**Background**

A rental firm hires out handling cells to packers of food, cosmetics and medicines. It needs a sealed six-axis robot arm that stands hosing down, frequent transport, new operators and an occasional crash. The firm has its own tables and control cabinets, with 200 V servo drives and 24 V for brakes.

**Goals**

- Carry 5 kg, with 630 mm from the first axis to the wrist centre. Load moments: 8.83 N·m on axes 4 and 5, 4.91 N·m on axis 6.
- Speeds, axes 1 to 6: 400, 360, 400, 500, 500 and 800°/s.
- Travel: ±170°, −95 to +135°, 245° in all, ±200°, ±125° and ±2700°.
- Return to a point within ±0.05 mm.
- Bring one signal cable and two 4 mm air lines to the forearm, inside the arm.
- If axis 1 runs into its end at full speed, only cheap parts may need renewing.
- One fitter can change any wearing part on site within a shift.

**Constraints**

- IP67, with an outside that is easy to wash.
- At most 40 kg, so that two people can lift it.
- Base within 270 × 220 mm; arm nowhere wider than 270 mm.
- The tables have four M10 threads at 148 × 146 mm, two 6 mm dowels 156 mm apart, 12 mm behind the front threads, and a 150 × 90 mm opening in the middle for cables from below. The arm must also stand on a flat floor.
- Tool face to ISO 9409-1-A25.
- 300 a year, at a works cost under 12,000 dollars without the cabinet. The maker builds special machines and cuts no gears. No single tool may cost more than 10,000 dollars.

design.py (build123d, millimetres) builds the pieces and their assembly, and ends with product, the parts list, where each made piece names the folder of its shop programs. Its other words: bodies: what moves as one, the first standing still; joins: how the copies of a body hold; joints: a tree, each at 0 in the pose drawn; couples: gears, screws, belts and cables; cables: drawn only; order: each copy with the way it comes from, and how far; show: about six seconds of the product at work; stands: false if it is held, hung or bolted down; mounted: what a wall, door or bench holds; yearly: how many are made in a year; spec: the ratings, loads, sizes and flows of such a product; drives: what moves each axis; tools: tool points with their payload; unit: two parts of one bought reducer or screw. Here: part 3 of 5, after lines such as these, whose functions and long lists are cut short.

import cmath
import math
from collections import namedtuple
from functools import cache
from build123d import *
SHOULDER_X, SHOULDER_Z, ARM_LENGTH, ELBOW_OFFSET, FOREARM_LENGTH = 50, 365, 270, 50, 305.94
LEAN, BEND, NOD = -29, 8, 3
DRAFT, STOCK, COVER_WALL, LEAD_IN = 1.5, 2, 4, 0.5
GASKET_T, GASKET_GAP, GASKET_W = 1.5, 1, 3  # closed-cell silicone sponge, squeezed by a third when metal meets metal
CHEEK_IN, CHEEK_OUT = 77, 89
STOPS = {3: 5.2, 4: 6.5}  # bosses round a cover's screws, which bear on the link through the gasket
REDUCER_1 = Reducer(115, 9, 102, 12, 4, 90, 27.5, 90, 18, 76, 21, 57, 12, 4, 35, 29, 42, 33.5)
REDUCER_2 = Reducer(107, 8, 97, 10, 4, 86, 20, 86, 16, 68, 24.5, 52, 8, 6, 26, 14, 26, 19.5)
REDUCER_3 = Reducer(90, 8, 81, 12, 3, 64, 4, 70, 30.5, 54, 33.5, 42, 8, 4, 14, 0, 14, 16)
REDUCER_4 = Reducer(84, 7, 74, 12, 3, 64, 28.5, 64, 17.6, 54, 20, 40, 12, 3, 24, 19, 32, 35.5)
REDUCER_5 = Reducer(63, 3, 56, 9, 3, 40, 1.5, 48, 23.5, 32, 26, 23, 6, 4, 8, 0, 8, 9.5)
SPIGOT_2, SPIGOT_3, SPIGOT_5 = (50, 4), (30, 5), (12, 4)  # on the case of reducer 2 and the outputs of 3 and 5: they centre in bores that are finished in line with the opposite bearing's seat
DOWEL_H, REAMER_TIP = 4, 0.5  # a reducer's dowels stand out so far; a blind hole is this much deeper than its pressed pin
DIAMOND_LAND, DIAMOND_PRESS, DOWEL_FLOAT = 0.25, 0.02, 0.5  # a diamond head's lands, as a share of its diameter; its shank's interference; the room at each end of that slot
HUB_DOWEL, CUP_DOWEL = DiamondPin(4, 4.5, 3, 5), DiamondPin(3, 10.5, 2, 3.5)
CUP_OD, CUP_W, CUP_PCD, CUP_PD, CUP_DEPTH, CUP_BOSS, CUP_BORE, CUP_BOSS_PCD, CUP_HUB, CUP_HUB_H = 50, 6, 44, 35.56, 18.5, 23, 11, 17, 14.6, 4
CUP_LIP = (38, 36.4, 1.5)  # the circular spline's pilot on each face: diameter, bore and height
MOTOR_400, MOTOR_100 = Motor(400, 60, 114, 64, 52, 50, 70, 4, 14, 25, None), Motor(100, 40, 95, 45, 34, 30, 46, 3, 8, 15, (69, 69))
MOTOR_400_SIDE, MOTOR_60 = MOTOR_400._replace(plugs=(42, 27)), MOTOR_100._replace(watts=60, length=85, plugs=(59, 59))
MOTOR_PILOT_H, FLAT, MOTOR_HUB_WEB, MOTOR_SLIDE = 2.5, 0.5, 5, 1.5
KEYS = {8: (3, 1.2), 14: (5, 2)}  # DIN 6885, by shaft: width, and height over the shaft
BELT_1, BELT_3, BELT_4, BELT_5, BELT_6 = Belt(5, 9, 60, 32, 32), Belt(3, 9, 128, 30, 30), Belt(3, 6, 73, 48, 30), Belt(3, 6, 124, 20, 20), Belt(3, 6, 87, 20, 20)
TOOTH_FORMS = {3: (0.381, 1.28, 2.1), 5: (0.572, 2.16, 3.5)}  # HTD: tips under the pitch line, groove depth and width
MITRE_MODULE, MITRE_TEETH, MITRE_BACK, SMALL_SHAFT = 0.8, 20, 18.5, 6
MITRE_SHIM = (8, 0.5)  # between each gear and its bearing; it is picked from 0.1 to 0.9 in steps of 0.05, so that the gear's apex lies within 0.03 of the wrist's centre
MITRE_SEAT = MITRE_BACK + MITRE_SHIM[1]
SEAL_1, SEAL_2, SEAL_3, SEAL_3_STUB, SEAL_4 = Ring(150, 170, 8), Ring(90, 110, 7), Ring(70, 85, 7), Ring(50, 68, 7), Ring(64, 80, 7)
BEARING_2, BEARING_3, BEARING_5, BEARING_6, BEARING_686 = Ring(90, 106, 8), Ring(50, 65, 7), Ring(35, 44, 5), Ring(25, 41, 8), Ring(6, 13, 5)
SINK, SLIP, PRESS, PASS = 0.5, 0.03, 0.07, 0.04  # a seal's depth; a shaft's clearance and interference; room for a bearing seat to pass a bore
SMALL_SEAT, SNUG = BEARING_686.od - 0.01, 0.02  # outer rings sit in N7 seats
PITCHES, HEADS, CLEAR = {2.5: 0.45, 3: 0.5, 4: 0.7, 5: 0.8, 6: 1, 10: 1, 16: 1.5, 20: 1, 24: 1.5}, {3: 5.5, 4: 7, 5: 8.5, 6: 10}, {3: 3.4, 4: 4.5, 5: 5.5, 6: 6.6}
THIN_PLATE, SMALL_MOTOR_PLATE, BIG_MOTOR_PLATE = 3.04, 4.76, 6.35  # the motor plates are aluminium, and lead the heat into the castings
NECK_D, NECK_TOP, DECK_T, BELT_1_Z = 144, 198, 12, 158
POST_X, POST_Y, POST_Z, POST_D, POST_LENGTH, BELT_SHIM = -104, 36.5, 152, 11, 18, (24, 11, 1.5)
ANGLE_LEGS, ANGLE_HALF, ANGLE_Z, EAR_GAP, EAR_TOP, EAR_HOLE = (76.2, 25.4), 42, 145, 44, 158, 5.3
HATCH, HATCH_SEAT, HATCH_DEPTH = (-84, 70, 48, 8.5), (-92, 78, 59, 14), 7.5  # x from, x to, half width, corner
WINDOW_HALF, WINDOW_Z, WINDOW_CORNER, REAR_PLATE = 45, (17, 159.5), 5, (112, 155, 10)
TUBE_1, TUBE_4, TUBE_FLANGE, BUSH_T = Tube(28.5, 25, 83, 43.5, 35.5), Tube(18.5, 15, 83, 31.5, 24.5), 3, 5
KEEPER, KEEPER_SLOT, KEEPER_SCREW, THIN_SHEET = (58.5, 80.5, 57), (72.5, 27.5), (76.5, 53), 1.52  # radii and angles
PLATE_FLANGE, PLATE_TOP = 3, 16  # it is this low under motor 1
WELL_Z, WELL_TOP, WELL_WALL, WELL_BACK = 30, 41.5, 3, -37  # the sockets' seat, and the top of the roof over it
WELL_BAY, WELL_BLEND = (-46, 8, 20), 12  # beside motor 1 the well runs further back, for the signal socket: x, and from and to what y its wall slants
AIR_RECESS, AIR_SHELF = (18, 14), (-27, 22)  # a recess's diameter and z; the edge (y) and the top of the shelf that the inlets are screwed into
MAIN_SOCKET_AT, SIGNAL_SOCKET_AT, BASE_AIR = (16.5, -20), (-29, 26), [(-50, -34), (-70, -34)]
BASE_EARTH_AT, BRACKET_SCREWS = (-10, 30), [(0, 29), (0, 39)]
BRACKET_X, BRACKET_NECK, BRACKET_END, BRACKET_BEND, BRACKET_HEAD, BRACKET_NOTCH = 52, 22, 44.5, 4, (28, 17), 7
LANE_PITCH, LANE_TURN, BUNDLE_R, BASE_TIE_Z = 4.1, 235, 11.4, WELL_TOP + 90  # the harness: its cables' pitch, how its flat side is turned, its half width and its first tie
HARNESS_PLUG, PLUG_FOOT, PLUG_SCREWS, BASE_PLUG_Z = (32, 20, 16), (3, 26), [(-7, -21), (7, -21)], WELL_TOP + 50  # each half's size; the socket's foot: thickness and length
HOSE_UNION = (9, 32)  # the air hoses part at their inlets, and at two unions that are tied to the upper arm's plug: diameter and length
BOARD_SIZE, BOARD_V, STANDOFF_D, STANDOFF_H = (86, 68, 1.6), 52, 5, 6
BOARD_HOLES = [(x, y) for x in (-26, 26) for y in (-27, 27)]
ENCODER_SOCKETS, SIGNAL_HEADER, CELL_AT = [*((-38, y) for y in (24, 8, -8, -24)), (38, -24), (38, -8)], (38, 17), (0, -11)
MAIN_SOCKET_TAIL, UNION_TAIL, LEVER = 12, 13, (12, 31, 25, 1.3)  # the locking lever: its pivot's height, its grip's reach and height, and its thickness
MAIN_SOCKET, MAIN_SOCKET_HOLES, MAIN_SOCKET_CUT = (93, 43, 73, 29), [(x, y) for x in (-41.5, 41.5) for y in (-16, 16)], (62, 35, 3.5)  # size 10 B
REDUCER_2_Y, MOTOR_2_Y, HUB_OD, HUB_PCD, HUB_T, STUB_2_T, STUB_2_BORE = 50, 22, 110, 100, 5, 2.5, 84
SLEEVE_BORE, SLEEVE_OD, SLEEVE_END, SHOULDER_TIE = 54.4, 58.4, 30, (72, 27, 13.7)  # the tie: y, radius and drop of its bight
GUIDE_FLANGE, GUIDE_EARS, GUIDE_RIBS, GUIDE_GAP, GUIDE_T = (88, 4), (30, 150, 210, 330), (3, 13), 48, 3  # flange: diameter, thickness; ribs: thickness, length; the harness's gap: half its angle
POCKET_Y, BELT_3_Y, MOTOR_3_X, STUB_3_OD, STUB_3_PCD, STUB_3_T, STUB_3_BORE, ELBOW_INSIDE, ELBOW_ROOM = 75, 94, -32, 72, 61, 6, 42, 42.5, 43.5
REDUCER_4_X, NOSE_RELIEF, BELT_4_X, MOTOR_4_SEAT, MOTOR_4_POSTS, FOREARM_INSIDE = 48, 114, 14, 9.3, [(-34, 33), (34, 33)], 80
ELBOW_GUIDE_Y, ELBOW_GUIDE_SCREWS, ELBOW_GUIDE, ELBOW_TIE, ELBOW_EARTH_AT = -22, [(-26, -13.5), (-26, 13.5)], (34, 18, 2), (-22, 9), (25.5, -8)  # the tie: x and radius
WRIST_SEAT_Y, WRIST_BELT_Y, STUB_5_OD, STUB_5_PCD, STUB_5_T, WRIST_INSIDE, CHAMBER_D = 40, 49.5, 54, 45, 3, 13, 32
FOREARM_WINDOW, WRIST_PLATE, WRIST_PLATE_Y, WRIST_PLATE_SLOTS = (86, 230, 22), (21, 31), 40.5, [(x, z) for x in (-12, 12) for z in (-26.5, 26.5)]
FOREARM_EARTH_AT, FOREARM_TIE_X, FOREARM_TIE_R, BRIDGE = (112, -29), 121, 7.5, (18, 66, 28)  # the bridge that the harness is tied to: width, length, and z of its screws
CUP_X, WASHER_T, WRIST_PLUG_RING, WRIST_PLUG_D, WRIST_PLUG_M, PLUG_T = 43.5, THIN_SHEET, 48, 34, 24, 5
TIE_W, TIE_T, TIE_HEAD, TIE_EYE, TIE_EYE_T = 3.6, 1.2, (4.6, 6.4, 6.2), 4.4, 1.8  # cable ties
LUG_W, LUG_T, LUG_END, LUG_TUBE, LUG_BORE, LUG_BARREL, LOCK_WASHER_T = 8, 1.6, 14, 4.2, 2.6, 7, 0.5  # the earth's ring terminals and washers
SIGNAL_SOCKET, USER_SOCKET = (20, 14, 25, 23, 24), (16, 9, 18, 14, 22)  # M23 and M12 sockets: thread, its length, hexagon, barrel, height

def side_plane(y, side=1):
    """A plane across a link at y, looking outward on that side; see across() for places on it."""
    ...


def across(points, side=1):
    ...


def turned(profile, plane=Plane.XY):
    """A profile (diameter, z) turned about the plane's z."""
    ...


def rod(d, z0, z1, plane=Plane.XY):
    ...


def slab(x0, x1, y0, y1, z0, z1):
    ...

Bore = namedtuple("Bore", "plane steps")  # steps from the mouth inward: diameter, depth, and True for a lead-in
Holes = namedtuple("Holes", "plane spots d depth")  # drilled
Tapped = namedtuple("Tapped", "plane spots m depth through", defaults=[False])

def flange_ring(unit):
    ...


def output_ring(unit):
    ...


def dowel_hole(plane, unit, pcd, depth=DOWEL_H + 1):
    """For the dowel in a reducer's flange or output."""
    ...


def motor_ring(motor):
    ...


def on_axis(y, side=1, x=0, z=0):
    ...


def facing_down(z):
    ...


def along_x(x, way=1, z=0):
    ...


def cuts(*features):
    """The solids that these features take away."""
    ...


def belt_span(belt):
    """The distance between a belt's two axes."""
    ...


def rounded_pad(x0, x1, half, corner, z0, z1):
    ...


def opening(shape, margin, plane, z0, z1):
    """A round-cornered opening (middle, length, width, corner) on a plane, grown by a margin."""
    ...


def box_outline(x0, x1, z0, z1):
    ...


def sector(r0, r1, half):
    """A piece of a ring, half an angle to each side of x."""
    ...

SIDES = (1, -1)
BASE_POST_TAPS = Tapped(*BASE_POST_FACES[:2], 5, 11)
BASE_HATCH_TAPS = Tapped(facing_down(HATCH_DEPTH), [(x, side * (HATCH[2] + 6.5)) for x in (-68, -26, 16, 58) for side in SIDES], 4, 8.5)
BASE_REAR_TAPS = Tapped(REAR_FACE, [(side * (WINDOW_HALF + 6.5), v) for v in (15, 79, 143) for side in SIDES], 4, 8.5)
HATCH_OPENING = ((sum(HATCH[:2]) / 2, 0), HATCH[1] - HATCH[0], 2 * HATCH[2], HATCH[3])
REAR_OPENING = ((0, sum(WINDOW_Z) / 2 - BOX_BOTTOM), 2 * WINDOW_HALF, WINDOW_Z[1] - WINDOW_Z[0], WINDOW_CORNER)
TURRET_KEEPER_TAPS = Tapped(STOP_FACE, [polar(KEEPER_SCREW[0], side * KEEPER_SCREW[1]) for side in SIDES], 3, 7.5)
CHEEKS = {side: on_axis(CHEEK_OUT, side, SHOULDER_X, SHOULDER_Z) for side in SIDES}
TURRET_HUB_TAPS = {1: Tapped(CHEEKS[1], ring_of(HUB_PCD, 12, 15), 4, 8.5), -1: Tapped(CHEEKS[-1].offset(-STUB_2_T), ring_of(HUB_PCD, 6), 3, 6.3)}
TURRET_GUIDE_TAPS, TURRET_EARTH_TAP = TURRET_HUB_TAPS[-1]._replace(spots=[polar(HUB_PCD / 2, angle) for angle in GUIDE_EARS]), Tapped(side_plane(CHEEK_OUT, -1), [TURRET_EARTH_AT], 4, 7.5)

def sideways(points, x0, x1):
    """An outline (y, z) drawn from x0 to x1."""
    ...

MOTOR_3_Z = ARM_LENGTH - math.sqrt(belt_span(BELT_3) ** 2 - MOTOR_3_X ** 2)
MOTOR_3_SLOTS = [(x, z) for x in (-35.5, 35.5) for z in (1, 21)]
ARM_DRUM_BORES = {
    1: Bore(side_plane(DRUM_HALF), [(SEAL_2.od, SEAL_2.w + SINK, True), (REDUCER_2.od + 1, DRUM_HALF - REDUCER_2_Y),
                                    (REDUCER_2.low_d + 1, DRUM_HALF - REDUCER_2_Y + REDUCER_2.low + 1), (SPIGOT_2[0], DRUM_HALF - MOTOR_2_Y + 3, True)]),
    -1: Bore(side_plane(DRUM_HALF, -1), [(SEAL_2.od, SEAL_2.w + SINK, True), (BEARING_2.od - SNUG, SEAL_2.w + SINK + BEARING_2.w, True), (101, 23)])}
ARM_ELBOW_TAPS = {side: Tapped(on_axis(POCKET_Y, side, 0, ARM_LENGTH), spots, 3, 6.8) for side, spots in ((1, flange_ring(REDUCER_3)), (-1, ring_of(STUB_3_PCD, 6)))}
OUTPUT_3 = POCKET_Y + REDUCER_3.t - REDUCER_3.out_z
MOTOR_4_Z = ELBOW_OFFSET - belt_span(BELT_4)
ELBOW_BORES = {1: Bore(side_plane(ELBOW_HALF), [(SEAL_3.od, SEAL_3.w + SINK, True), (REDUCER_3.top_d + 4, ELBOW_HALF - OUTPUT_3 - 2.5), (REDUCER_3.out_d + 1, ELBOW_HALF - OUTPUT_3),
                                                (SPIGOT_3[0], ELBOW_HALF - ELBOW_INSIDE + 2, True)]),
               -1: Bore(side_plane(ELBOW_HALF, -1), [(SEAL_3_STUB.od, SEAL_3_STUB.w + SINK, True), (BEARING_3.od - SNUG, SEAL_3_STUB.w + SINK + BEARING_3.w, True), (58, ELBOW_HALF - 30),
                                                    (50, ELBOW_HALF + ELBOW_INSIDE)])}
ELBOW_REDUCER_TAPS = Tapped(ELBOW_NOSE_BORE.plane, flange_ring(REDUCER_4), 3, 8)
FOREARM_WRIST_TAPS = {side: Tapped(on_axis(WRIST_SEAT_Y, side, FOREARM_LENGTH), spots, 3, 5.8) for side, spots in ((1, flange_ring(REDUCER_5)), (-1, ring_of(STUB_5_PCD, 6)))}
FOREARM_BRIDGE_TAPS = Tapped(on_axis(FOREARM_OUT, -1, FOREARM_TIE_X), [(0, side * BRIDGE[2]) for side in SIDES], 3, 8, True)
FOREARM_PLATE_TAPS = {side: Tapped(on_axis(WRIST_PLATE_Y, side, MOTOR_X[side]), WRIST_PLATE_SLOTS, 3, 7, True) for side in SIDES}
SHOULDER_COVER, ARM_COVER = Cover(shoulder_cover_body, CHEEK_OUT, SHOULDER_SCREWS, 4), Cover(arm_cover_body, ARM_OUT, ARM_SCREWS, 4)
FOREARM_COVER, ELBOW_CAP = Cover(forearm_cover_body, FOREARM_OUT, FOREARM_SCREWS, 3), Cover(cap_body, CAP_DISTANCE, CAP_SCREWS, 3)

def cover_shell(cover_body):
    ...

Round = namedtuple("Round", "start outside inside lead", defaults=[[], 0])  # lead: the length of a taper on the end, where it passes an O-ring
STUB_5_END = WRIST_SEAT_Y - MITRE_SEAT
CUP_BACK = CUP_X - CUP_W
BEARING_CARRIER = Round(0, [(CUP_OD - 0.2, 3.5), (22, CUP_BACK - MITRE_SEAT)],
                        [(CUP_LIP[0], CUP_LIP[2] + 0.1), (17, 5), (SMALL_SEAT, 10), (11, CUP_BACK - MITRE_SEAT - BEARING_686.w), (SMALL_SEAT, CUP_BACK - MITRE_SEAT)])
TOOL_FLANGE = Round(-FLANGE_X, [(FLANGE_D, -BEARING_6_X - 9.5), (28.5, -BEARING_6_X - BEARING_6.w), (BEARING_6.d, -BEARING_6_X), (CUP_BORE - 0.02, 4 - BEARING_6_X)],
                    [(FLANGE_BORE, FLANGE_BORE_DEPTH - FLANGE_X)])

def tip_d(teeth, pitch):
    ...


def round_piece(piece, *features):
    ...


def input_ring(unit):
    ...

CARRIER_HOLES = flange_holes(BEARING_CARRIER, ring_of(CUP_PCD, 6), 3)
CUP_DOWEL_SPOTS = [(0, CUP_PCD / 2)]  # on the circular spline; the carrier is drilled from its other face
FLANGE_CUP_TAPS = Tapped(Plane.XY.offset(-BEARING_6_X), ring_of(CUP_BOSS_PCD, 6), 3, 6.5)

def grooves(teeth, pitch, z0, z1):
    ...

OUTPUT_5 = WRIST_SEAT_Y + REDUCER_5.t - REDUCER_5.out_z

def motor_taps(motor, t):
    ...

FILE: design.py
def motor_plate(outline, motor, t, slots, m, turn, *taps):
    """The motor centres in its bore; the slots let it slide to tighten the belt."""
    with BuildPart() as plate:
        with BuildSketch() as blank:
            Polygon(*outline, align=None)
            fillet(blank.vertices(), 3)
            Circle(motor.pilot / 2 + 0.15, mode=Mode.SUBTRACT)
            with Locations(*slots):
                SlotCenterToCenter(2 * MOTOR_SLIDE, CLEAR[m], rotation=turn, mode=Mode.SUBTRACT)
        extrude(amount=t)
        add(cuts(motor_taps(motor, t), *taps), mode=Mode.SUBTRACT)
    return plate.part


def tee(stem, foot, arm, low, high):
    return [(-stem, -foot), (stem, -foot), (stem, low), (arm, low), (arm, high), (-arm, high), (-arm, low), (-stem, low)]


MOTOR_1_X = -belt_span(BELT_1)
ANGLE_HEEL, ANGLE_EAR = POST_X - BELT_SHIM[2] - BIG_MOTOR_PLATE - MOTOR_1_X, EAR_TOP - ANGLE_Z + BIG_MOTOR_PLATE
ANGLE_BORE = Bore(Plane.XY.offset(BIG_MOTOR_PLATE), [(MOTOR_400.pilot, BIG_MOTOR_PLATE + 0.5)])
ANGLE_HOLES = Holes(along_x(ANGLE_HEEL, -1, POST_Z - ANGLE_Z + BIG_MOTOR_PLATE), BASE_POST_TAPS.spots, EAR_HOLE, BIG_MOTOR_PLATE + 0.5)
MOTOR_4_SLOTS = [(y, z - MOTOR_4_Z) for y, z in MOTOR_4_POSTS]
ELBOW_GUIDE_TAPS, ELBOW_EARTH_TAP = (motor_taps(MOTOR_100, SMALL_MOTOR_PLATE)._replace(spots=spots, m=m) for spots, m in ((ELBOW_GUIDE_SCREWS, 3), ([ELBOW_EARTH_AT], 4)))


def make_base_motor_plate():
    """An angle: the motor centres in its long leg, and the short one is cut down to two ears."""
    t = BIG_MOTOR_PLATE
    with BuildPart() as angle:
        with BuildSketch(Plane.XZ):
            with Locations((ANGLE_HEEL, 0)):
                Rectangle(ANGLE_LEGS[0], t, align=Align.MIN)
                Rectangle(t, ANGLE_EAR, align=Align.MIN)
        extrude(amount=ANGLE_HALF, both=True)
        with BuildSketch(ANGLE_BORE.plane):
            Rectangle(2 * ANGLE_LEGS[0], EAR_GAP)
        extrude(amount=ANGLE_EAR, mode=Mode.SUBTRACT)
        add(cuts(ANGLE_BORE, ANGLE_HOLES, motor_taps(MOTOR_400, t)), mode=Mode.SUBTRACT)
    return angle.part


def make_arm_motor_plate():
    return motor_plate([(x, -y) for x, y in tee(30, 30, 40.3, -7, 30)[::-1]], MOTOR_400, BIG_MOTOR_PLATE, across(MOTOR_3_SLOTS), 4, 90)


def make_elbow_motor_plate():
    """It also keeps the harness off the belt."""
    half = [(24, -21), (31, -16), (31, 20), (39, 27), (39, 40), (26, 40), (26, 29), (19, 22)]
    return motor_plate([*half, *((-y, z) for y, z in half[::-1])], MOTOR_100, SMALL_MOTOR_PLATE, MOTOR_4_SLOTS, 4, 90, ELBOW_GUIDE_TAPS, ELBOW_EARTH_TAP)


@cache
def make_wrist_motor_plate():
    return motor_plate(box_outline(*(side * half for half in WRIST_PLATE for side in (-1, 1))), MOTOR_100, SMALL_MOTOR_PLATE, WRIST_PLATE_SLOTS, 3, 0)


def make_bearing_washer():
    """It shuts in the roller bearing's inner ring."""
    with BuildPart() as washer:
        with BuildSketch():
            Circle(TOOL_FLANGE.outside[1][0] / 2)
            Circle(CUP_BORE / 2 + 0.1, mode=Mode.SUBTRACT)
            with Locations(*FLANGE_CUP_TAPS.spots):
                Circle(1.6, mode=Mode.SUBTRACT)
        extrude(amount=WASHER_T)
    return washer.part


def make_stop_keeper():
    """It shuts the slider and the buffers into their track; the dog runs in its cut-out."""
    with BuildPart() as keeper:
        with BuildSketch() as blank:
            add(sector(*KEEPER))
            add(sector(0, *KEEPER_SLOT), mode=Mode.SUBTRACT)
            fillet(blank.vertices().filter_by(lambda v: abs(v.Y) > 1), 1)
            with Locations(*TURRET_KEEPER_TAPS.spots):
                Circle(CLEAR[3] / 2, mode=Mode.SUBTRACT)
        extrude(amount=THIN_SHEET)
    return keeper.part


def make_cable_bridge():
    """It spans the forearm's right window; the end of the harness's coil is tied to its waist."""
    with BuildPart() as bridge:
        with BuildSketch():
            RectangleRounded(*BRIDGE[:2], 4)
            with Locations(*((side * (FOREARM_TIE_R + 3), 0) for side in SIDES)):
                Rectangle(6, BRACKET_NOTCH, mode=Mode.SUBTRACT)
            with Locations(*FOREARM_BRIDGE_TAPS.spots):
                Circle(CLEAR[3] / 2, mode=Mode.SUBTRACT)
        extrude(amount=THIN_PLATE)
    return bridge.part


def bolted_sheet(middle, size, corner, taps, t):
    with BuildPart() as sheet:
        with BuildSketch():
            with Locations(middle):
                RectangleRounded(*size, corner)
            with Locations(*taps.spots):
                Circle(CLEAR[taps.m] / 2, mode=Mode.SUBTRACT)
        extrude(amount=t)
    return sheet.part


REAR_OUTLINE = ((0, REAR_PLATE[1] / 2 + 1.5), REAR_PLATE[:2], REAR_PLATE[2], BASE_REAR_TAPS)
HATCH_OUTLINE = ((sum(HATCH_SEAT[:2]) / 2, 0), (HATCH_SEAT[1] - HATCH_SEAT[0] - 1, 2 * HATCH_SEAT[2] - 1), HATCH_SEAT[3], BASE_HATCH_TAPS)
PLATE_BOTTOM = HATCH_DEPTH - PLATE_FLANGE
PLATE_FACE, PLATE_BOSS = Plane.XY.offset(WELL_TOP), (HATCH[0] + 2, HATCH[1] - 2, HATCH[2] - 2, HATCH[3] - 2)
SOCKET_TAPS = Tapped(facing_down(WELL_Z), [(x + MAIN_SOCKET_AT[0], y - MAIN_SOCKET_AT[1]) for x, y in MAIN_SOCKET_HOLES], 4, 7.1)
AIR_TAPS, SIGNAL_TAP = (Tapped(facing_down(seat), [(x, -y) for x, y in spots], m, top - seat + 0.5, True) for spots, m, seat, top in (
    (BASE_AIR, 10, AIR_RECESS[1], AIR_SHELF[1]), ([SIGNAL_SOCKET_AT], SIGNAL_SOCKET[0], WELL_Z, WELL_TOP)))
AIR_RECESSES = Holes(facing_down(PLATE_BOTTOM), AIR_TAPS.spots, AIR_RECESS[0], AIR_RECESS[1] - PLATE_BOTTOM)
BRACKET_TAPS, EARTH_TAP = (Tapped(PLATE_FACE, spots, 4, 7) for spots in ([(BRACKET_X + x, y) for x, y in BRACKET_SCREWS], [BASE_EARTH_AT]))


def make_rear_plate():
    """The board's standoffs are welded to its inside, so that no hole goes through it within the gasket."""
    return bolted_sheet(*REAR_OUTLINE, THIN_PLATE)


def well_outline(wall=0):
    """The sockets' well; with its wall, the hump that it makes in the base."""
    (_, front, half, corner), (bay, y0, y1), inside = PLATE_BOSS, WELL_BAY, WELL_WALL - wall
    with BuildSketch() as well:
        Polygon((WELL_BACK - WELL_WALL, -half), (front, -half), (front, half), (bay - WELL_WALL, half), (bay - WELL_WALL, y1), (WELL_BACK - WELL_WALL, y0), align=None)
        if inside:
            offset(amount=-inside, kind=Kind.INTERSECTION)
        fillet(well.vertices().sort_by(Axis.Y)[2:-2], WELL_BLEND)
        rows = well.vertices().group_by(Axis.Y)
        fillet(rows[0] + rows[-1], corner)
    return well.sketch


def shelf_outline():
    """The hump, and the shelf that runs back from it beside motor 1."""
    (back, front, half, corner), edge = PLATE_BOSS, AIR_SHELF[0]
    with BuildSketch() as shelf:
        Polygon(*box_outline(back, 0, -half, edge), align=None)
        fillet(shelf.vertices().group_by(Axis.X)[0], corner)
        add(well_outline(WELL_WALL))
        fillet(shelf.vertices().sort_by_distance((WELL_BACK - WELL_WALL, edge))[0], WELL_BLEND)
    return shelf.sketch


def make_connector_plate():
    with BuildPart() as plate:
        with Locations((0, 0, PLATE_BOTTOM)):
            add(bolted_sheet(*HATCH_OUTLINE, PLATE_FLANGE))
        add(rounded_pad(*PLATE_BOSS, PLATE_BOTTOM, PLATE_TOP))
        for outline, top in ((shelf_outline(), AIR_SHELF[1]), (well_outline(WELL_WALL), WELL_TOP)):
            extrude(Plane.XY.offset(PLATE_TOP) * outline, amount=top - PLATE_TOP)
        extrude(well_outline(), amount=WELL_Z, mode=Mode.SUBTRACT)
        with BuildSketch(PLATE_FACE):
            with Locations(MAIN_SOCKET_AT):
                RectangleRounded(*MAIN_SOCKET_CUT)
        extrude(amount=WELL_Z - WELL_TOP, mode=Mode.SUBTRACT)
        add(cuts(AIR_RECESSES), mode=Mode.SUBTRACT)
        add(cuts(SOCKET_TAPS, AIR_TAPS, SIGNAL_TAP, BRACKET_TAPS, EARTH_TAP), mode=Mode.SUBTRACT)
    return plate.part


BRACKET_TIE, BRACKET_HEEL = BASE_TIE_Z - WELL_TOP, BUNDLE_R + THIN_PLATE + BRACKET_BEND
BRACKET_PLUG_TAPS = Tapped(on_axis(-BUNDLE_R, -1, 0, BASE_PLUG_Z - WELL_TOP), PLUG_SCREWS, 3, THIN_PLATE + 0.5, True)


def bracket_head(middle):
    """The bracket's head, with a notch for the tie in each side."""
    with BuildSketch() as head:
        with Locations((0, middle)):
            RectangleRounded(*BRACKET_HEAD, 2)
        with Locations(*((side * (BUNDLE_R + 3), middle) for side in SIDES)):
            Rectangle(6, BRACKET_NOTCH, mode=Mode.SUBTRACT)
    return head.sketch


def make_cable_bracket():
    """It carries the harness's socket; the harness is tied to it above the plug, so that axis 1 doesn't twist the contacts."""
    t, r = THIN_PLATE, BRACKET_BEND
    with BuildPart() as bracket:
        with BuildSketch(Plane.YZ) as side:
            Polygon((BUNDLE_R, 0), (BRACKET_END, 0), (BRACKET_END, t), (BUNDLE_R + t, t), (BUNDLE_R + t, BRACKET_TIE), (BUNDLE_R, BRACKET_TIE), align=None)
            fillet(side.vertices().sort_by_distance((BUNDLE_R + t, t))[0], r)
            fillet(side.vertices().sort_by_distance((BUNDLE_R, 0))[0], r + t)
        extrude(amount=BRACKET_NECK / 2, both=True)
        extrude(Plane.XZ.offset(-BUNDLE_R - t) * bracket_head(BRACKET_TIE), amount=t)
        add(cuts(Holes(Plane.XY.offset(t), BRACKET_SCREWS, CLEAR[4], t + 1), BRACKET_PLUG_TAPS), mode=Mode.SUBTRACT)
    return bracket.part


def make_cable_bush():
    """It cushions the harness at the top of the tube, and is slit to go round it."""
    with BuildPart() as bush:
        with BuildSketch():
            Circle(TUBE_1.bore / 2 + 0.4)
            SlotOverall(2 * BUNDLE_R - 0.4, 3.6 * LANE_PITCH, mode=Mode.SUBTRACT)
            Rectangle(1, TUBE_1.bore, align=(Align.CENTER, Align.MIN), mode=Mode.SUBTRACT)
        extrude(amount=BUSH_T)
    return bush.part


def make_shoulder_cable_guide():
    """A sleeve round motor 2's tail. It stands still with the turret, so the harness lies on it and not on the motor.
    Its flange is screwed down on all sides, and is open below for the harness; its ribs stiffen it and centre it in the stub."""
    length, (flange, t), (rib, reach), bore = CHEEK_OUT - SLEEVE_END, GUIDE_FLANGE, GUIDE_RIBS, STUB_2_BORE / 2 - 0.15
    with BuildPart() as guide:
        with BuildSketch():
            add(sector(0, flange / 2, 180 - GUIDE_GAP), rotation=90)
            for ear in TURRET_GUIDE_TAPS.spots:
                SlotCenterPoint((ear[0] / 2, ear[1] / 2), ear, 11)
            with Locations(*TURRET_GUIDE_TAPS.spots):
                Circle(CLEAR[3] / 2, mode=Mode.SUBTRACT)
        extrude(amount=t)
        for angle in (90, *GUIDE_EARS):
            with BuildSketch(Plane.XZ.rotated((0, 0, angle))):
                Polygon((0, 0), (0, -reach), (bore - 1, -reach), (bore, 2 - reach), (bore, 0), align=None)
            extrude(amount=rib / 2, both=True)
        add(turned([(0, t), (SLEEVE_OD, t), (SLEEVE_OD, 2.5 - length), (SLEEVE_OD + 4, 1 - length), (SLEEVE_OD + 4, -length), (0, -length)]))
        add(turned([(0, t), (SLEEVE_BORE, t), (SLEEVE_BORE, 1.5 - length), (SLEEVE_BORE + 3, -length), (0, -length)]), mode=Mode.SUBTRACT)
    return guide.part


def make_elbow_cable_guide():
    """A tongue between motor 4 and the harness, which is tied to it: axes 3 and 4 each twist a length of their own."""
    length, width, t = ELBOW_GUIDE
    (y, half), _ = ELBOW_GUIDE_SCREWS
    with BuildPart() as guide:
        with BuildSketch():
            with Locations((y, 0)):
                RectangleRounded(2 * (ELBOW_GUIDE_Y - y), 8 - 2 * half, 3)
            with Locations(*ELBOW_GUIDE_SCREWS):
                Circle(CLEAR[3] / 2, mode=Mode.SUBTRACT)
        extrude(amount=-GUIDE_T)
        with BuildSketch(Plane.YZ.offset(ELBOW_GUIDE_Y)):
            with Locations((0, -length / 2)):
                RectangleRounded(width + 2, length, 2)
            with Locations(*((side * (ELBOW_TIE[1] + 2), ELBOW_TIE[0] - MOTOR_4_SEAT + SMALL_MOTOR_PLATE) for side in SIDES)):
                Rectangle(4, BRACKET_NOTCH, mode=Mode.SUBTRACT)
        extrude(amount=-t)
    return guide.part


def ring_gasket(shape):
    with BuildPart() as gasket:
        add(opening(shape, GASKET_W, Plane.XY, 0, GASKET_T))
        add(opening(shape, 0, Plane.XY, 0, GASKET_T), mode=Mode.SUBTRACT)
    return gasket.part


def make_rear_gasket():
    return ring_gasket(REAR_OPENING)


def make_connector_gasket():
    return ring_gasket(HATCH_OPENING)


def cover_gasket(cover):
    """It has the outline of its cover's rim."""
    rim = cover_shell(cover.body).faces().filter_by(Axis.Y).sort_by(Axis.Y)[0]
    with BuildPart() as gasket:
        extrude(side_plane(cover.y + GASKET_GAP).to_local_coords(rim), amount=GASKET_T, dir=(0, 0, 1))
        add(cuts(Holes(Plane.XY.offset(GASKET_T), across(cover.screws), STOPS[cover.m] + 0.3, 2)), mode=Mode.SUBTRACT)
    return gasket.part


def make_shoulder_gasket():
    return cover_gasket(SHOULDER_COVER)


def make_arm_gasket():
    return cover_gasket(ARM_COVER)


def make_forearm_gasket():
    return cover_gasket(FOREARM_COVER)


def make_cap_gasket():
    return cover_gasket(ELBOW_CAP)


def make_encoder_board():
    with BuildPart() as board:
        with BuildSketch():
            RectangleRounded(*BOARD_SIZE[:2], 3)
            with Locations(*BOARD_HOLES):
                Circle(1.6, mode=Mode.SUBTRACT)
            with Locations(*((CELL_AT[0] + side * 23.24, CELL_AT[1] - side * 6) for side in SIDES)):  # pegs of the AA cell's holder
                Circle(1.32, mode=Mode.SUBTRACT)
        extrude(amount=BOARD_SIZE[2])
    return board.part


# Bought pieces
def hexagon(across_flats, z0, z1):
    with BuildPart() as part:
        with BuildSketch(Plane.XY.offset(z0)):
            RegularPolygon(across_flats / 2, 6, major_radius=False)
        extrude(amount=z1 - z0)
    return part.part


@cache
def make_screw(m, length):
    head, tip = HEADS[m], 0.7 * PITCHES[m]
    with BuildPart() as screw:
        add(turned([(0, -length), (m - 2 * tip, -length), (m, tip - length), (m, 0), (head, 0), (head, 0.9 * m), (head - 0.2 * m, m), (0, m)]))
        add(hexagon({3: 2.5, 4: 3, 5: 4, 6: 5}[m], 0.45 * m, m), mode=Mode.SUBTRACT)
    return screw.part


@cache
def make_button_screw(m, length):
    head, tip = 1.9 * m, 0.7 * PITCHES[m]
    with BuildPart() as screw:
        add(turned([(0, -length), (m - 2 * tip, -length), (m, tip - length), (m, 0), (head, 0), (head, 0.08 * m), (0.91 * head, 0.22 * m), (0.68 * head, 0.42 * m), (0.42 * head, 0.55 * m), (0, 0.55 * m)]))
        add(hexagon(2 * m / 3, 0.2 * m, m), mode=Mode.SUBTRACT)
    return screw.part


@cache
def make_set_screw(m, length):
    with BuildPart() as screw:
        add(turned([(0, -length), (0.76 * m, -length), (m, 0.12 * m - length), (m, 0), (0, 0)]))
        add(hexagon(m / 2, -0.4 * length, 0), mode=Mode.SUBTRACT)
    return screw.part


def unit_output_taps(unit):
    return Tapped(Plane.XY.offset(unit.out_z), output_ring(unit), unit.out_m, 2.2 * unit.out_m, True)


def unit_input_taps(unit):
    return Tapped(facing_down(-unit.end), input_ring(unit), 3, 5, True)


def dowel(d, z0, z1, x=0):
    return turned([(0, z0), (0.8 * d, z0), (d, z0 + 0.1 * d), (d, z1 - 0.1 * d), (0.8 * d, z1), (0, z1)], Plane((x, 0, 0)))


@cache
def make_diamond_pin(kind):
    """Its shank is pressed in up to the shoulder at z = 0; its head bears on two lands, and is relieved along x."""
    half, land, shank = (kind.d - SNUG) / 2, DIAMOND_LAND * kind.d / 2, kind.shank_d + DIAMOND_PRESS
    with BuildPart() as pin:
        add(turned([(0, -kind.shank), (0.8 * kind.shank_d, -kind.shank), (shank, 0.1 * kind.shank_d - kind.shank), (shank, 0),
                    (2 * half, 0), (2 * half, kind.head - 0.2 * kind.d), (0.8 * kind.d, kind.head), (0, kind.head)]))
        with BuildSketch():
            Circle(kind.d)
            Polygon((land, -half), (0.8 * half, 0), (land, half), (-land, half), (-0.8 * half, 0), (-land, -half), align=None, mode=Mode.SUBTRACT)
        extrude(amount=kind.head, mode=Mode.SUBTRACT)
    return pin.part


def make_belt_shim():
    """Slotted, so that it is pushed in beside a slackened screw."""
    length, width, t = BELT_SHIM
    with BuildPart() as shim:
        with BuildSketch():
            with Locations(((width - length) / 2, 0)):
                RectangleRounded(length, width, 1)
            SlotCenterPoint((width / 2, 0), (0, 0), CLEAR[5], mode=Mode.SUBTRACT)
        extrude(amount=t)
    return shim.part


def make_mitre_shim():
    with BuildPart() as shim:
        with BuildSketch():
            Circle(MITRE_SHIM[0] / 2)
            Circle(SMALL_SHAFT / 2 + SLIP, mode=Mode.SUBTRACT)
        extrude(amount=MITRE_SHIM[1])
    return shim.part


def spigot(d, height, bore=0):
    """A reducer's centring spigot, with its lead-in."""
    return turned([(bore, 0), (d - SNUG, 0), (d - SNUG, height - LEAD_IN), (d - SNUG - 2 * LEAD_IN, height), (bore, height)])


def make_reducer_housing(unit):
    """A unit with an input shaft hangs by the face of its flange that looks toward the output."""
    bore, seat, pilot = unit.shaft_d + 0.2, unit.t + 1, unit.low_d - SNUG
    with BuildPart() as case:
        add(turned([(bore, -unit.low), (pilot - 1, -unit.low), (pilot, 0.5 - unit.low), (pilot, 0), (unit.od, 0), (unit.od, unit.t), (unit.top_d, unit.t),
                    (unit.top_d, unit.top - 0.6), (unit.top_d - 1.2, unit.top), (unit.out_d + 0.2, unit.top), (unit.out_d + 0.2, seat), (bore, seat)]))
        if unit is REDUCER_2:
            add(facing_down(-unit.low) * spigot(*SPIGOT_2, bore))
        add(dowel(unit.m, *((-DOWEL_H, 1) if unit.bore else (unit.t - 1, unit.t + DOWEL_H)), unit.pcd / 2))
        add(cuts(Holes(Plane.XY.offset(unit.t), flange_ring(unit), unit.m + 0.5, unit.t + 0.5)), mode=Mode.SUBTRACT)
    return case.part

def make_reducer_output(unit):
    """It turns in the housing on crossed rollers."""
    bore, low, end, pilot = unit.shaft_d + 0.2, unit.t + 1.1, unit.out_z if unit.bore else unit.t + 7, unit.out_d - SNUG
    with BuildPart() as disc:
        add(turned([(0, low), (pilot, low), (pilot, unit.out_z - 0.5), (pilot - 1, unit.out_z), (0, unit.out_z)]))
        if unit is REDUCER_2:  # it slides in between the cheeks, so its dowel comes with the hub
            add(cuts(dowel_hole(unit_output_taps(unit).plane, unit, unit.out_pcd)), mode=Mode.SUBTRACT)
        else:
            add(dowel(unit.m, unit.out_z - 1, unit.out_z + DOWEL_H, unit.out_pcd / 2))
        if unit in (REDUCER_3, REDUCER_5):
            add(Pos(0, 0, unit.out_z) * spigot(*(SPIGOT_3 if unit is REDUCER_3 else SPIGOT_5)))
        add(rod(bore, low, end), mode=Mode.SUBTRACT)
        add(cuts(unit_output_taps(unit)), mode=Mode.SUBTRACT)
    return disc.part


def keyed_shaft(d, z0, z1, seat_from, seat_to):
    """Its key lies opposite the flat for the set screw."""
    width, height = KEYS[d]
    with BuildPart() as shaft:
        add(rod(d, z0, z1))
        chamfer(shaft.edges().filter_by(GeomType.CIRCLE), LEAD_IN)
        add(slab(d / 2 - FLAT, d, -d, d, seat_from, seat_to), mode=Mode.SUBTRACT)
        with BuildSketch(Plane.YZ):
            with Locations((0, (seat_from + seat_to) / 2)):
                SlotOverall(seat_to - seat_from - 1, width, rotation=90)
        extrude(amount=-d / 2 - height)
    return shaft.part


def keyed_bore(d, z0, z1):
    width, height = KEYS[d]
    return rod(d, z0, z1) + slab(-d / 2 - height - 0.2, 0, -width / 2, width / 2, z0, z1)


def make_reducer_input(unit):
    """A hollow shaft with a tapped end, a hub for the motor's shaft, or a keyed shaft."""
    with BuildPart() as shaft:
        if unit.end_d > unit.shaft_d:
            add(turned([(unit.bore, -unit.end), (unit.end_d, -unit.end), (unit.end_d, -unit.low - 0.4), (unit.shaft_d, -unit.low - 0.4), (unit.shaft_d, unit.out_z + 1), (unit.bore, unit.out_z + 1)]))
            add(cuts(unit_input_taps(unit)), mode=Mode.SUBTRACT)
        elif unit.bore:
            seat = MOTOR_2_Y + MOTOR_400.shaft - REDUCER_2_Y
            add(rod(unit.shaft_d, -unit.end, unit.t + 6))
            add([keyed_bore(unit.bore, -unit.end, seat), rod(CLEAR[5], seat, unit.t), rod(HEADS[5] + 2, seat + MOTOR_HUB_WEB, unit.t + 6)], mode=Mode.SUBTRACT)
            add(cuts(Bore(facing_down(-unit.end), [(unit.bore, 1, True)])), mode=Mode.SUBTRACT)
        else:
            add(keyed_shaft(unit.shaft_d, -unit.end, unit.t + 6, -unit.end, -unit.low - 0.5))
    return shaft.part


def motor_plugs(motor):
    """The middles of a motor's two sockets: for power and brake, and for the encoder."""
    if not motor.plugs:
        return [(0, y, -motor.length - 3) for y in (7, -7)]
    if motor.plugs[0] != motor.plugs[1]:
        return [(motor.frame / 2 + 4, 0, -z) for z in motor.plugs]
    return [(motor.tail_d / 2 - 0.5, y, -z) for y, z in zip((-5.5, 5.5), motor.plugs)]


@cache
def make_motor_case(motor):
    """Its face lies on z = 0; brake and encoder sit in the round tail."""
    flange, body, pilot = motor.m + 2, motor.length - motor.tail, motor.pilot - SNUG
    with BuildPart() as case:
        with BuildSketch():
            RectangleRounded(motor.frame, motor.frame, motor.m)
        extrude(amount=-body)
        with BuildSketch(Plane.XY.offset(-flange)):  # room for the screws and their key
            with PolarLocations(motor.pcd / 2 + motor.m, 4, 45):
                SlotCenterToCenter(2 * motor.m, 2 * motor.m + 1)
        extrude(amount=-body, mode=Mode.SUBTRACT)
        cap = -0.7 * motor.tail - body
        add(turned([(0, MOTOR_PILOT_H), (pilot - 2 * LEAD_IN, MOTOR_PILOT_H), (pilot, MOTOR_PILOT_H - LEAD_IN), (pilot, -1), (motor.tail_d, -body), (motor.tail_d, cap), (motor.tail_d - 1, cap),
                    (motor.tail_d - 1, 2 - motor.length), (motor.tail_d - 5, -motor.length), (0, -motor.length)]))
        with Locations(*motor_plugs(motor)):
            Box(8, 9, 11)
        add([*cuts(Holes(Plane.XY, motor_ring(motor), CLEAR[motor.m], flange + 0.5)), rod(motor.shaft_d + 0.1, -40, 5)], mode=Mode.SUBTRACT)
    return case.part


SHAFT_END_TAP = Tapped(Plane.XY.offset(MOTOR_400.shaft), [(0, 0)], 5, 11)


@cache
def make_motor_shaft(motor):
    with BuildPart() as shaft:
        add(keyed_shaft(motor.shaft_d, -39.9, motor.shaft, motor.m + 1, motor.shaft))
        if motor.shaft_d == MOTOR_400.shaft_d:
            add(cuts(SHAFT_END_TAP), mode=Mode.SUBTRACT)
    return shaft.part


@cache
def make_pulley(teeth, pitch, width, bore, flanges, keyed):
    """A key or a flat in its bore drives it; the set screw between its teeth only keeps it in place. A driven pulley has no outer flange, so that the belt slides on."""
    tip, face = tip_d(teeth, pitch), width / 2 + 0.3
    with BuildPart() as pulley:
        add(rod(tip, -face, face))
        add(grooves(teeth, pitch, -face, face), mode=Mode.SUBTRACT)
        add([rod(tip + 3.5, side * face, side * (face + 0.8)) for side in (-1, 1)[:flanges]])
        add(keyed_bore(bore, -width, width) if keyed else rod(bore, -width, width) - slab(bore / 2 - FLAT, bore, -bore, bore, -width, width), mode=Mode.SUBTRACT)
        add(rod(set_screw_size(bore)[0], 0, tip, Plane.YZ), mode=Mode.SUBTRACT)
    return pulley.part


def set_screw_size(shaft):
    return {6: (3, 3), 8: (3, 4), 14: (4, 6)}[shaft]


def belt_point(belt, s, h=0):
    """The point that lies s along the belt from the top of the driven pulley, and h outside the pitch line."""
    r1, r2, span = belt.driven * belt.pitch / math.tau, belt.driver * belt.pitch / math.tau, belt_span(belt)
    a = math.asin((r1 - r2) / span)
    run, wrap = span * math.cos(a), r2 * (math.pi - 2 * a)
    if s < run:
        return cmath.rect(r1 + h, math.pi / 2 - a) + cmath.rect(s, -a)
    if s < run + wrap:
        return span + cmath.rect(r2 + h, math.pi / 2 - a - (s - run) / r2)
    if s < 2 * run + wrap:
        return span + cmath.rect(r2 + h, a - math.pi / 2) - cmath.rect(s - run - wrap, a)
    return cmath.rect(r1 + h, a - math.pi / 2 - (s - 2 * run - wrap) / r1)


def taut_loop(r1, r2, span):
    """What a band encloses that runs round two circles: one about the origin, and one further along x."""
    way = cmath.rect(1, math.acos((r1 - r2) / span))
    a, b = r1 * way, span + r2 * way
    with BuildSketch() as inside:
        with BuildLine():
            Line((a.real, a.imag), (b.real, b.imag))
            ThreePointArc((b.real, b.imag), (span + r2, 0), (b.real, -b.imag))
            Line((b.real, -b.imag), (a.real, -a.imag))
            ThreePointArc((a.real, -a.imag), (-r1, 0), (a.real, a.imag))
        make_face()
    return inside.sketch


def make_belt(belt):
    land, depth, width = TOOTH_FORMS[belt.pitch]
    tooth = [(-0.48 * width, 0), (-0.25 * width, 0.85 * depth), (0.25 * width, 0.85 * depth), (0.48 * width, 0)]
    inside = [belt_point(belt, (k + 0.5) * belt.pitch + u, -land - v) for k in range(belt.teeth) for u, v in tooth]
    back = taut_loop(*((n / math.tau + 0.26) * belt.pitch for n in (belt.driven, belt.driver)), belt_span(belt))
    with BuildPart() as band:
        with BuildSketch(Plane.XY.offset(-belt.width / 2)):
            add(back)
            Polygon(*[(p.real, p.imag) for p in inside[::-1]], align=None, mode=Mode.SUBTRACT)
        extrude(amount=belt.width)
    return band.part


MITRE_SCREW_Z = 14


@cache
def make_mitre_gear():
    """The apex of its cones is the origin."""
    m, r = MITRE_MODULE, MITRE_MODULE * MITRE_TEETH / 2
    cone, pressure, flank = r * math.sqrt(2), math.radians(20), []
    for h in (-1.25 * m, -0.5 * m, 0.25 * m, m):  # an involute on the back cone
        angle = math.acos(min(cone * math.cos(pressure) / (cone + h), 1))
        half = (math.pi * m / 4 - 0.05) / cone + math.tan(pressure) - pressure - math.tan(angle) + angle
        flank.append((math.tan(math.pi / 4 + math.atan(h / cone)), half * math.sqrt(2)))
    rays = [cmath.rect(slope, math.tau * k / MITRE_TEETH + turn) for k in range(MITRE_TEETH) for slope, turn in [(s, -t) for s, t in flank] + flank[::-1]]
    with BuildPart() as gear:
        add(Solid.make_loft([Wire.make_polygon([(p.real * z, p.imag * z, z) for p in rays]) for z in (4, 10)], True))
        add(turned([(0, 6.2), (9.6, 6.2), (13, 4.5), (19, 6.5), (13, 9.5), (0, 9.5)]), mode=Mode.INTERSECT)
        add(turned([(0, 9), (12, 9), (12, MITRE_BACK - 0.5), (MITRE_SHIM[0], MITRE_BACK - 0.5), (MITRE_SHIM[0], MITRE_BACK), (0, MITRE_BACK)]))
        add([rod(SMALL_SHAFT, 0, MITRE_BACK), rod(3, 0, 7, along_x(0, 1, MITRE_SCREW_Z))], mode=Mode.SUBTRACT)
    return gear.part


def make_circular_spline():
    (lip, bore, h), od, lip_edge = CUP_LIP, CUP_OD - SNUG, 0.2
    half = [(1.002 * CUP_PD, 0), (bore, 0), (bore, -h), (lip - 0.01 - 2 * lip_edge, -h), (lip - 0.01, lip_edge - h), (lip - 0.01, 0), (od - 2 * LEAD_IN, 0), (od, LEAD_IN)]
    with BuildPart() as ring:
        add(turned([*half, *((d, CUP_W - z) for d, z in half[::-1])]))
        add(cuts(Holes(Plane.XY.offset(CUP_W), CARRIER_HOLES.spots, 3.5, CUP_W + 1), Holes(Plane.XY.offset(CUP_W), CUP_DOWEL_SPOTS, CUP_DOWEL.d, CUP_W + 1)), mode=Mode.SUBTRACT)
    return ring.part


def make_flexspline():
    d, low = 0.993 * CUP_PD, -CUP_DEPTH
    with BuildPart() as cup:
        add(turned([(CUP_BORE, low), (CUP_BOSS, low), (CUP_BOSS, low + 0.3), (d - 3.4, low + 0.3), (d - 0.4, low + 1.8), (d - 0.4, -0.4), (d, 0), (d, CUP_W), (d - 1.3, CUP_W),
                    (d - 1.3, low + 2), (d - 3.8, low + 0.75), (CUP_BOSS, low + 0.75), (CUP_BOSS, low + 3), (CUP_BORE, low + 3)]))
        add(cuts(Holes(Plane.XY.offset(low + 3), FLANGE_CUP_TAPS.spots, 3.5, 4)), mode=Mode.SUBTRACT)
    return cup.part


def make_wave_generator():
    d, top = 0.95 * CUP_PD, CUP_W + CUP_HUB_H
    with BuildPart() as plug:
        add(turned([(SMALL_SHAFT, 0), (d, 0), (d, CUP_W - 0.3), (CUP_HUB, CUP_W - 0.3), (CUP_HUB, top), (SMALL_SHAFT, top)]))
        add([Rot(0, 0, turn) * rod(3, 0, CUP_HUB, along_x(0, 1, top - CUP_HUB_H / 2)) for turn in (0, 90)], mode=Mode.SUBTRACT)
    return plug.part


@cache
def make_bearing_ring(size, outer):
    split = size.d + 0.28 * (size.od - size.d)
    return round_piece(Round(0, [(size.od, size.w)], [(split + 0.1, size.w)]) if outer else Round(0, [(split, size.w)], [(size.d, size.w)]))


@cache
def make_lip_seal(size):
    h = size.od - size.d
    shape = [(0.93, 0), (1, 0.1), (1, 0.9), (0.93, 1), (0.72, 1), (0.72, 0.3), (0.3, 0.3), (0.3, 0.95), (0.2, 0.95), (0, 0.75), (0, 0.65), (0.15, 0.3), (0, 0.12), (0, 0.04), (0.2, 0)]
    return turned([(size.d + a * h, b * size.w) for a, b in shape])


@cache
def make_o_ring(bore, cord):
    with BuildPart() as ring:
        Torus((bore + cord) / 2, cord / 2)
    return ring.part


def make_cable_tie(r, back, eye=False):
    """Closed round a bundle along z: half round on one side, flat at its back."""
    height, length, width = TIE_HEAD
    with BuildPart() as tie:
        with BuildSketch():
            for grow, mode in ((TIE_T, Mode.ADD), (0, Mode.SUBTRACT)):
                with BuildLine():
                    Polyline((r + grow, 0), (r + grow, back + grow), (-r - grow, back + grow), (-r - grow, 0))
                    ThreePointArc((-r - grow, 0), (0, -r - grow), (r + grow, 0))
                make_face(mode=mode)
        extrude(amount=TIE_W / 2, both=True)
        with Locations((r + height / 2, back + (TIE_T / 2 if eye else TIE_T - length / 2))):
            Box(height, length, width)
        if eye:
            with BuildSketch(on_axis(back + (TIE_T + length) / 2, 1, r + height + TIE_EYE)):
                Circle(TIE_EYE)
                Rectangle(TIE_EYE + 1, width, align=(Align.MAX, Align.CENTER))
                Circle(TIE_EYE / 2, mode=Mode.SUBTRACT)
            extrude(amount=-TIE_EYE_T)
    return tie.part


def make_bight_tie(d, r, drop):
    """Closed round a sleeve or a motor's tail, and the harness beside it."""
    height, length, width = TIE_HEAD
    outside, inside = (taut_loop(d / 2 + grow, r + grow, drop) for grow in (TIE_T, 0))
    with BuildPart() as tie:
        with BuildSketch():
            add(outside)
            add(inside, mode=Mode.SUBTRACT)
        extrude(amount=TIE_W / 2, both=True)
        with Locations((-(d + height) / 2 - 0.1, 0)):
            Box(height, length, width)
    return tie.part


def plug_nose(play=0):
    """The part of the harness's plug that goes into its socket; one corner is cut off as a key."""
    x, y = (size / 2 - 1.5 + play for size in HARNESS_PLUG[:2])
    with BuildPart() as nose:
        with BuildSketch():
            Polygon((-x, -y), (x - 3, -y), (x, 3 - y), (x, y), (-x, y), align=None)
        extrude(amount=-8)
    return nose.part


def make_harness_socket():
    """Its mouth lies on z = 0, and its foot toward +y."""
    (width, depth, length), (t, foot) = HARNESS_PLUG, PLUG_FOOT
    back = on_axis(-depth / 2, -1)
    with BuildPart() as socket:
        add(rounded_pad(-width / 2, width / 2, depth / 2, 1.5, -length, 0))
        with BuildSketch(back.offset(1)):
            RectangleRounded(width - 4, foot, 3, align=(Align.CENTER, Align.MAX))
        extrude(amount=-t - 1)
        add(slab(-width, width, 0, depth / 2, -foot, -length), mode=Mode.SUBTRACT)
        add([plug_nose(0.05), *cuts(Holes(back, PLUG_SCREWS, CLEAR[3], t + 1))], mode=Mode.SUBTRACT)
    return socket.part


def make_harness_plug():
    """Its crimp contacts are snapped in once the leads have been drawn through the joints; a latch holds it in the socket."""
    width, depth, length = HARNESS_PLUG
    with BuildPart() as plug:
        add([rounded_pad(-width / 2, width / 2, depth / 2, 1.5, 0, length), plug_nose()])
        add(sideways([(-depth / 2, 4), (-depth / 2 - 0.3, 0), (-depth / 2 - 0.3, -7), (-depth / 2 - 1.8, -7), (-depth / 2 - 1.8, length - 2), (-depth / 2, length - 6)], -4, 4))
    return plug.part


def make_main_socket():
    """A bulkhead housing with its insert, and the lever that locks the cable's hood, swung open toward -y; it seats on z = 0."""
    (length, width, body, height), (pivot, reach, grip, t) = MAIN_SOCKET, LEVER
    with BuildPart() as socket:
        add([rounded_pad(-length / 2, length / 2, width / 2, 3, 0, 4), rounded_pad(-body / 2, body / 2, width / 2 - 0.5, 6, 4, height)])
        add(rounded_pad(-body / 2 + 3, body / 2 - 3, width / 2 - 3.5, 4, height - 9, height), mode=Mode.SUBTRACT)
        add([rounded_pad(-30, 30, 17, 3, -MAIN_SOCKET_TAIL, 0), slab(-28, 28, -14, 14, height - 9, height - 1)])
        for end in SIDES:
            with BuildSketch(along_x(end * body / 2)):
                SlotCenterPoint((-reach / 2, (pivot + grip) / 2), (-reach, grip), 7)
            extrude(amount=end * t)
        add(rod(6, -body / 2, body / 2, Plane((0, -reach, grip), z_dir=(1, 0, 0))))
        add(rod(4.5, -body / 2 - 3, body / 2 + 3, along_x(0, 1, pivot)))
        add(cuts(Holes(Plane.XY.offset(4), MAIN_SOCKET_HOLES, CLEAR[4], 5)), mode=Mode.SUBTRACT)
    return socket.part


def make_round_socket(thread, tail, flats, d, height):
    with BuildPart() as socket:
        add(turned([(0, -tail), (thread - 1, -tail), (thread, 0.5 - tail), (thread, 0), (d, 0), (d, height - 0.5), (d - 1, height), (d - 3.5, height), (d - 3.5, height - 8),
                    (d - 7, height - 8), (d - 7, height - 1), (0, height - 1)]))
        add(hexagon(flats, 0, 4))
    return socket.part


@cache
def make_hose_union():
    """A straight push-in union, with a release collet at each end."""
    d, length = HOSE_UNION
    half = [(2.5, 1), (4.1, 1), (4.1, length / 2), (d - 1, length / 2), (d - 1, length / 2 - 1), (6, length / 2 - 1), (6, length / 2 - 2), (d, length / 2 - 2)]
    with BuildPart() as union:
        add(turned([*half, *((x, -z) for x, z in half[::-1])]))
    return union.part


def make_union_tie():
    """Closed round the harness's plug and the two unions that lie on its back."""
    (width, depth, _), d, (height, *head) = HARNESS_PLUG, HOSE_UNION[0], TIE_HEAD
    with BuildPart() as tie:
        with BuildSketch() as band:
            with Locations((0, -d / 2)):
                Rectangle(width, depth + d)
            for radius, side in ((d / 2, 0), (1.5, -1)):
                fillet(band.vertices().group_by(Axis.Y)[side], radius)
            inside = band.sketch
            offset(amount=TIE_T)
            add(inside, mode=Mode.SUBTRACT)
        extrude(amount=TIE_W / 2, both=True)
        with Locations((-(width + height) / 2 - 0.1, 0)):
            Box(height, *head)
    return tie.part


def make_air_union():
    with BuildPart() as union:
        add(turned([(4.1, -UNION_TAIL), (8, -UNION_TAIL), (8, -8), (10, -7), (10, 0), (9.8, 0), (9.8, 11), (6, 11), (6, 12), (8, 12), (8, 13), (4.1, 13)]))
        add(hexagon(12, 0, 3.5))
        add(rod(4.1, -1, 5), mode=Mode.SUBTRACT)
    return union.part


@cache
def make_earth_lug():
    barrel = along_x(0, 1, LUG_TUBE / 2)
    with BuildPart() as lug:
        with BuildSketch():
            Circle(LUG_W / 2)
            Rectangle(LUG_END - LUG_BARREL + 1, LUG_TUBE + 1, align=(Align.MIN, Align.CENTER))
            Circle(2.15, mode=Mode.SUBTRACT)
        extrude(amount=LUG_T)
        add(rod(LUG_TUBE - 0.02, LUG_END - LUG_BARREL, LUG_END, barrel))
        add(rod(LUG_BORE, LUG_END - LUG_BARREL + 1.5, LUG_END, barrel), mode=Mode.SUBTRACT)
    return lug.part


@cache
def make_lock_washer():
    with BuildPart() as washer:
        with BuildSketch():
            Circle(3.2)
            with PolarLocations(3.3, 8):
                Rectangle(1.3, 1.3)
            Circle(2.15, mode=Mode.SUBTRACT)
        extrude(amount=LOCK_WASHER_T)
    return washer.part


def make_test_plug():
    with BuildPart() as plug:
        add(turned([(0, -8), (9, -8), (10, -7.5), (10, 0), (14, 0), (14, 2.5), (13, 3), (0, 3)]))
        add(hexagon(5, -2, 3), mode=Mode.SUBTRACT)
    return plug.part


@cache
def make_standoff():
    return turned([(0, 0), (STANDOFF_D, 0), (STANDOFF_D, STANDOFF_H), (3, STANDOFF_H), (3, STANDOFF_H - 4.5), (0, STANDOFF_H - 4.5)])


# Where the links stand
BASE = TURRET = Location()  # z = 0 is the mounting face, and nothing reaches below it
ARM = TURRET * Pos(SHOULDER_X, 0, SHOULDER_Z) * Rot(0, LEAN, 0)
ELBOW = ARM * Pos(0, 0, ARM_LENGTH) * Rot(0, BEND, 0)
FOREARM = ELBOW * Pos(0, 0, ELBOW_OFFSET)
WRIST = FOREARM * Pos(FOREARM_LENGTH, 0, 0) * Rot(0, NOD, 0)


def on(frame, plane, lift=0):
    return frame * plane.location * Pos(0, 0, lift)


def into(frame, plane, depth=0):
    """Like on(), but looking into the metal."""
    return on(frame, plane, -depth) * Rot(180, 0, 0)


def seats(frame, feature, grip=0):
    return [on(frame, feature.plane, grip) * Pos(x, y) for x, y in feature.spots]


def belt_wheels(place, belt):
    """The driven and the driving pulley, each turned until its grooves take the belt's teeth."""
    span, wheels = belt_span(belt), []
    for centre, tooth in ((0, belt.teeth - belt.driven // 4), (span, round(span / belt.pitch) + belt.driver // 4)):
        wheels.append(place * Pos(centre, 0) * Rot(0, 0, math.degrees(cmath.phase(belt_point(belt, (tooth + 0.5) * belt.pitch) - centre))))
    return wheels


def on_flat(place, shaft, z=0):
    """A set screw's place, with its tip on the shaft's flat."""
    return on(place, along_x(shaft / 2 - FLAT + set_screw_size(shaft)[1], 1, z))


# Belt drives by axis: the belt's place has its origin on the driven axis and its x toward the motor.
BELTS = {1: BELT_1, 3: BELT_3, 4: BELT_4, 5: BELT_5, 6: BELT_6}
BELT_AT = {1: on(BASE, Plane((0, 0, BELT_1_Z), x_dir=(-1, 0, 0), z_dir=(0, 0, 1))),
           3: on(ARM, Plane((0, BELT_3_Y, ARM_LENGTH), x_dir=(MOTOR_3_X, 0, MOTOR_3_Z - ARM_LENGTH), z_dir=(0, 1, 0))),
           4: on(ELBOW, Plane((BELT_4_X, 0, ELBOW_OFFSET), x_dir=(0, 0, -1), z_dir=(1, 0, 0))),
           **{n: on(FOREARM, on_axis(WRIST_BELT_Y, side, FOREARM_LENGTH)) * Rot(0, 0, 180) for n, side in ((5, 1), (6, -1))}}
DRIVEN, DRIVER = ({n: belt_wheels(BELT_AT[n], belt)[k] for n, belt in BELTS.items()} for k in (0, 1))
MOTORS = {1: MOTOR_400_SIDE, 2: MOTOR_400_SIDE, 3: MOTOR_400, 4: MOTOR_100, 5: MOTOR_100, 6: MOTOR_60}
PLATE_AT = {1: BASE * Pos(MOTOR_1_X, 0, ANGLE_Z - BIG_MOTOR_PLATE), 3: on(ARM, on_axis(POCKET_Y, 1, MOTOR_3_X, MOTOR_3_Z)), 4: on(ELBOW, along_x(MOTOR_4_SEAT - SMALL_MOTOR_PLATE, 1, MOTOR_4_Z)),
            5: on(FOREARM, FOREARM_PLATE_TAPS[1].plane), 6: on(FOREARM, FOREARM_PLATE_TAPS[-1].plane)}
MOTOR_AT = {2: on(ARM, side_plane(MOTOR_2_Y)) * Rot(0, 0, -90), **{n: PLATE_AT[n] * Rot(0, 0, turn) for n, turn in ((1, 180), (3, 90), (4, 90), (5, -90), (6, 90))}}
ROTOR_AT = {2: on(ARM, side_plane(MOTOR_2_Y)), **{n: Location(MOTOR_AT[n].position, DRIVER[n].orientation) for n in BELTS}}
REDUCERS = {1: REDUCER_1, 2: REDUCER_2, 3: REDUCER_3, 4: REDUCER_4, 5: REDUCER_5}
REDUCER_AT = {1: BASE * Pos(0, 0, NECK_TOP), 2: on(ARM, side_plane(REDUCER_2_Y)), 3: into(ARM, ARM_ELBOW_TAPS[1].plane, -REDUCER_3.t),
              4: on(ELBOW, ELBOW_REDUCER_TAPS.plane), 5: into(FOREARM, FOREARM_WRIST_TAPS[1].plane, -REDUCER_5.t)}
OUTPUT_AT = {1: REDUCER_AT[1], 2: on(TURRET, CHEEKS[1], REDUCER_2_Y - CHEEK_OUT), 3: into(ELBOW, side_plane(OUTPUT_3 + REDUCER_3.out_z)),
             4: REDUCER_AT[4], 5: into(WRIST, side_plane(OUTPUT_5 + REDUCER_5.out_z))}
INPUT_AT = {2: REDUCER_AT[2], **{n: Location(REDUCER_AT[n].position, (DRIVEN[n] * Rot(flip, 0, 0)).orientation) for n, flip in ((1, 0), (3, 180), (4, 0), (5, 180))}}
HOLLOW_PULLEY_AT = {n: on(INPUT_AT[n], facing_down(-REDUCERS[n].end)) for n in (1, 4)}

# The mitre gears have their apex in the wrist's centre; a tooth of one looks into a gap of the other.
PINION_AT = DRIVEN[6] * Pos(0, 0, -WRIST_BELT_Y)
PINION_TURN = math.degrees(cmath.phase(complex(*tuple((WRIST.inverse() * PINION_AT).x_axis.direction)[::2])))
WAVE_GEAR_AT = on(WRIST, along_x(0)) * Rot(0, 0, 180 / MITRE_TEETH - PINION_TURN)
WAVE_AT, NOSE_AT, FLANGE_AT = WAVE_GEAR_AT * Rot(180, 0, 0), on(WRIST, along_x(0)), into(WRIST, along_x(0))
CUP_AT, CARRIER_AT = FLANGE_AT * Pos(0, 0, -CUP_X), FLANGE_AT * Pos(0, 0, -CUP_BACK)
HUB_AT, SHOULDER_STUB_AT = into(TURRET, CHEEKS[1]), into(TURRET, TURRET_HUB_TAPS[-1].plane)
ELBOW_STUB_AT, WRIST_STUB_AT = into(ARM, ARM_ELBOW_TAPS[-1].plane), into(FOREARM, FOREARM_WRIST_TAPS[-1].plane)
SMALL_BEARINGS_AT = [*(WRIST_STUB_AT * Pos(0, 0, z) for z in (-STUB_5_T, STUB_5_END - BEARING_686.w)),
                     *(CARRIER_AT * Pos(0, 0, z) for z in (BEARING_CARRIER.inside[1][1], CUP_BACK - MITRE_SEAT - BEARING_686.w))]
BEARING_2_AT, BEARING_3_AT = into(ARM, ARM_DRUM_BORES[-1].plane, SINK + SEAL_2.w), into(ELBOW, ELBOW_BORES[-1].plane, SINK + SEAL_3_STUB.w)
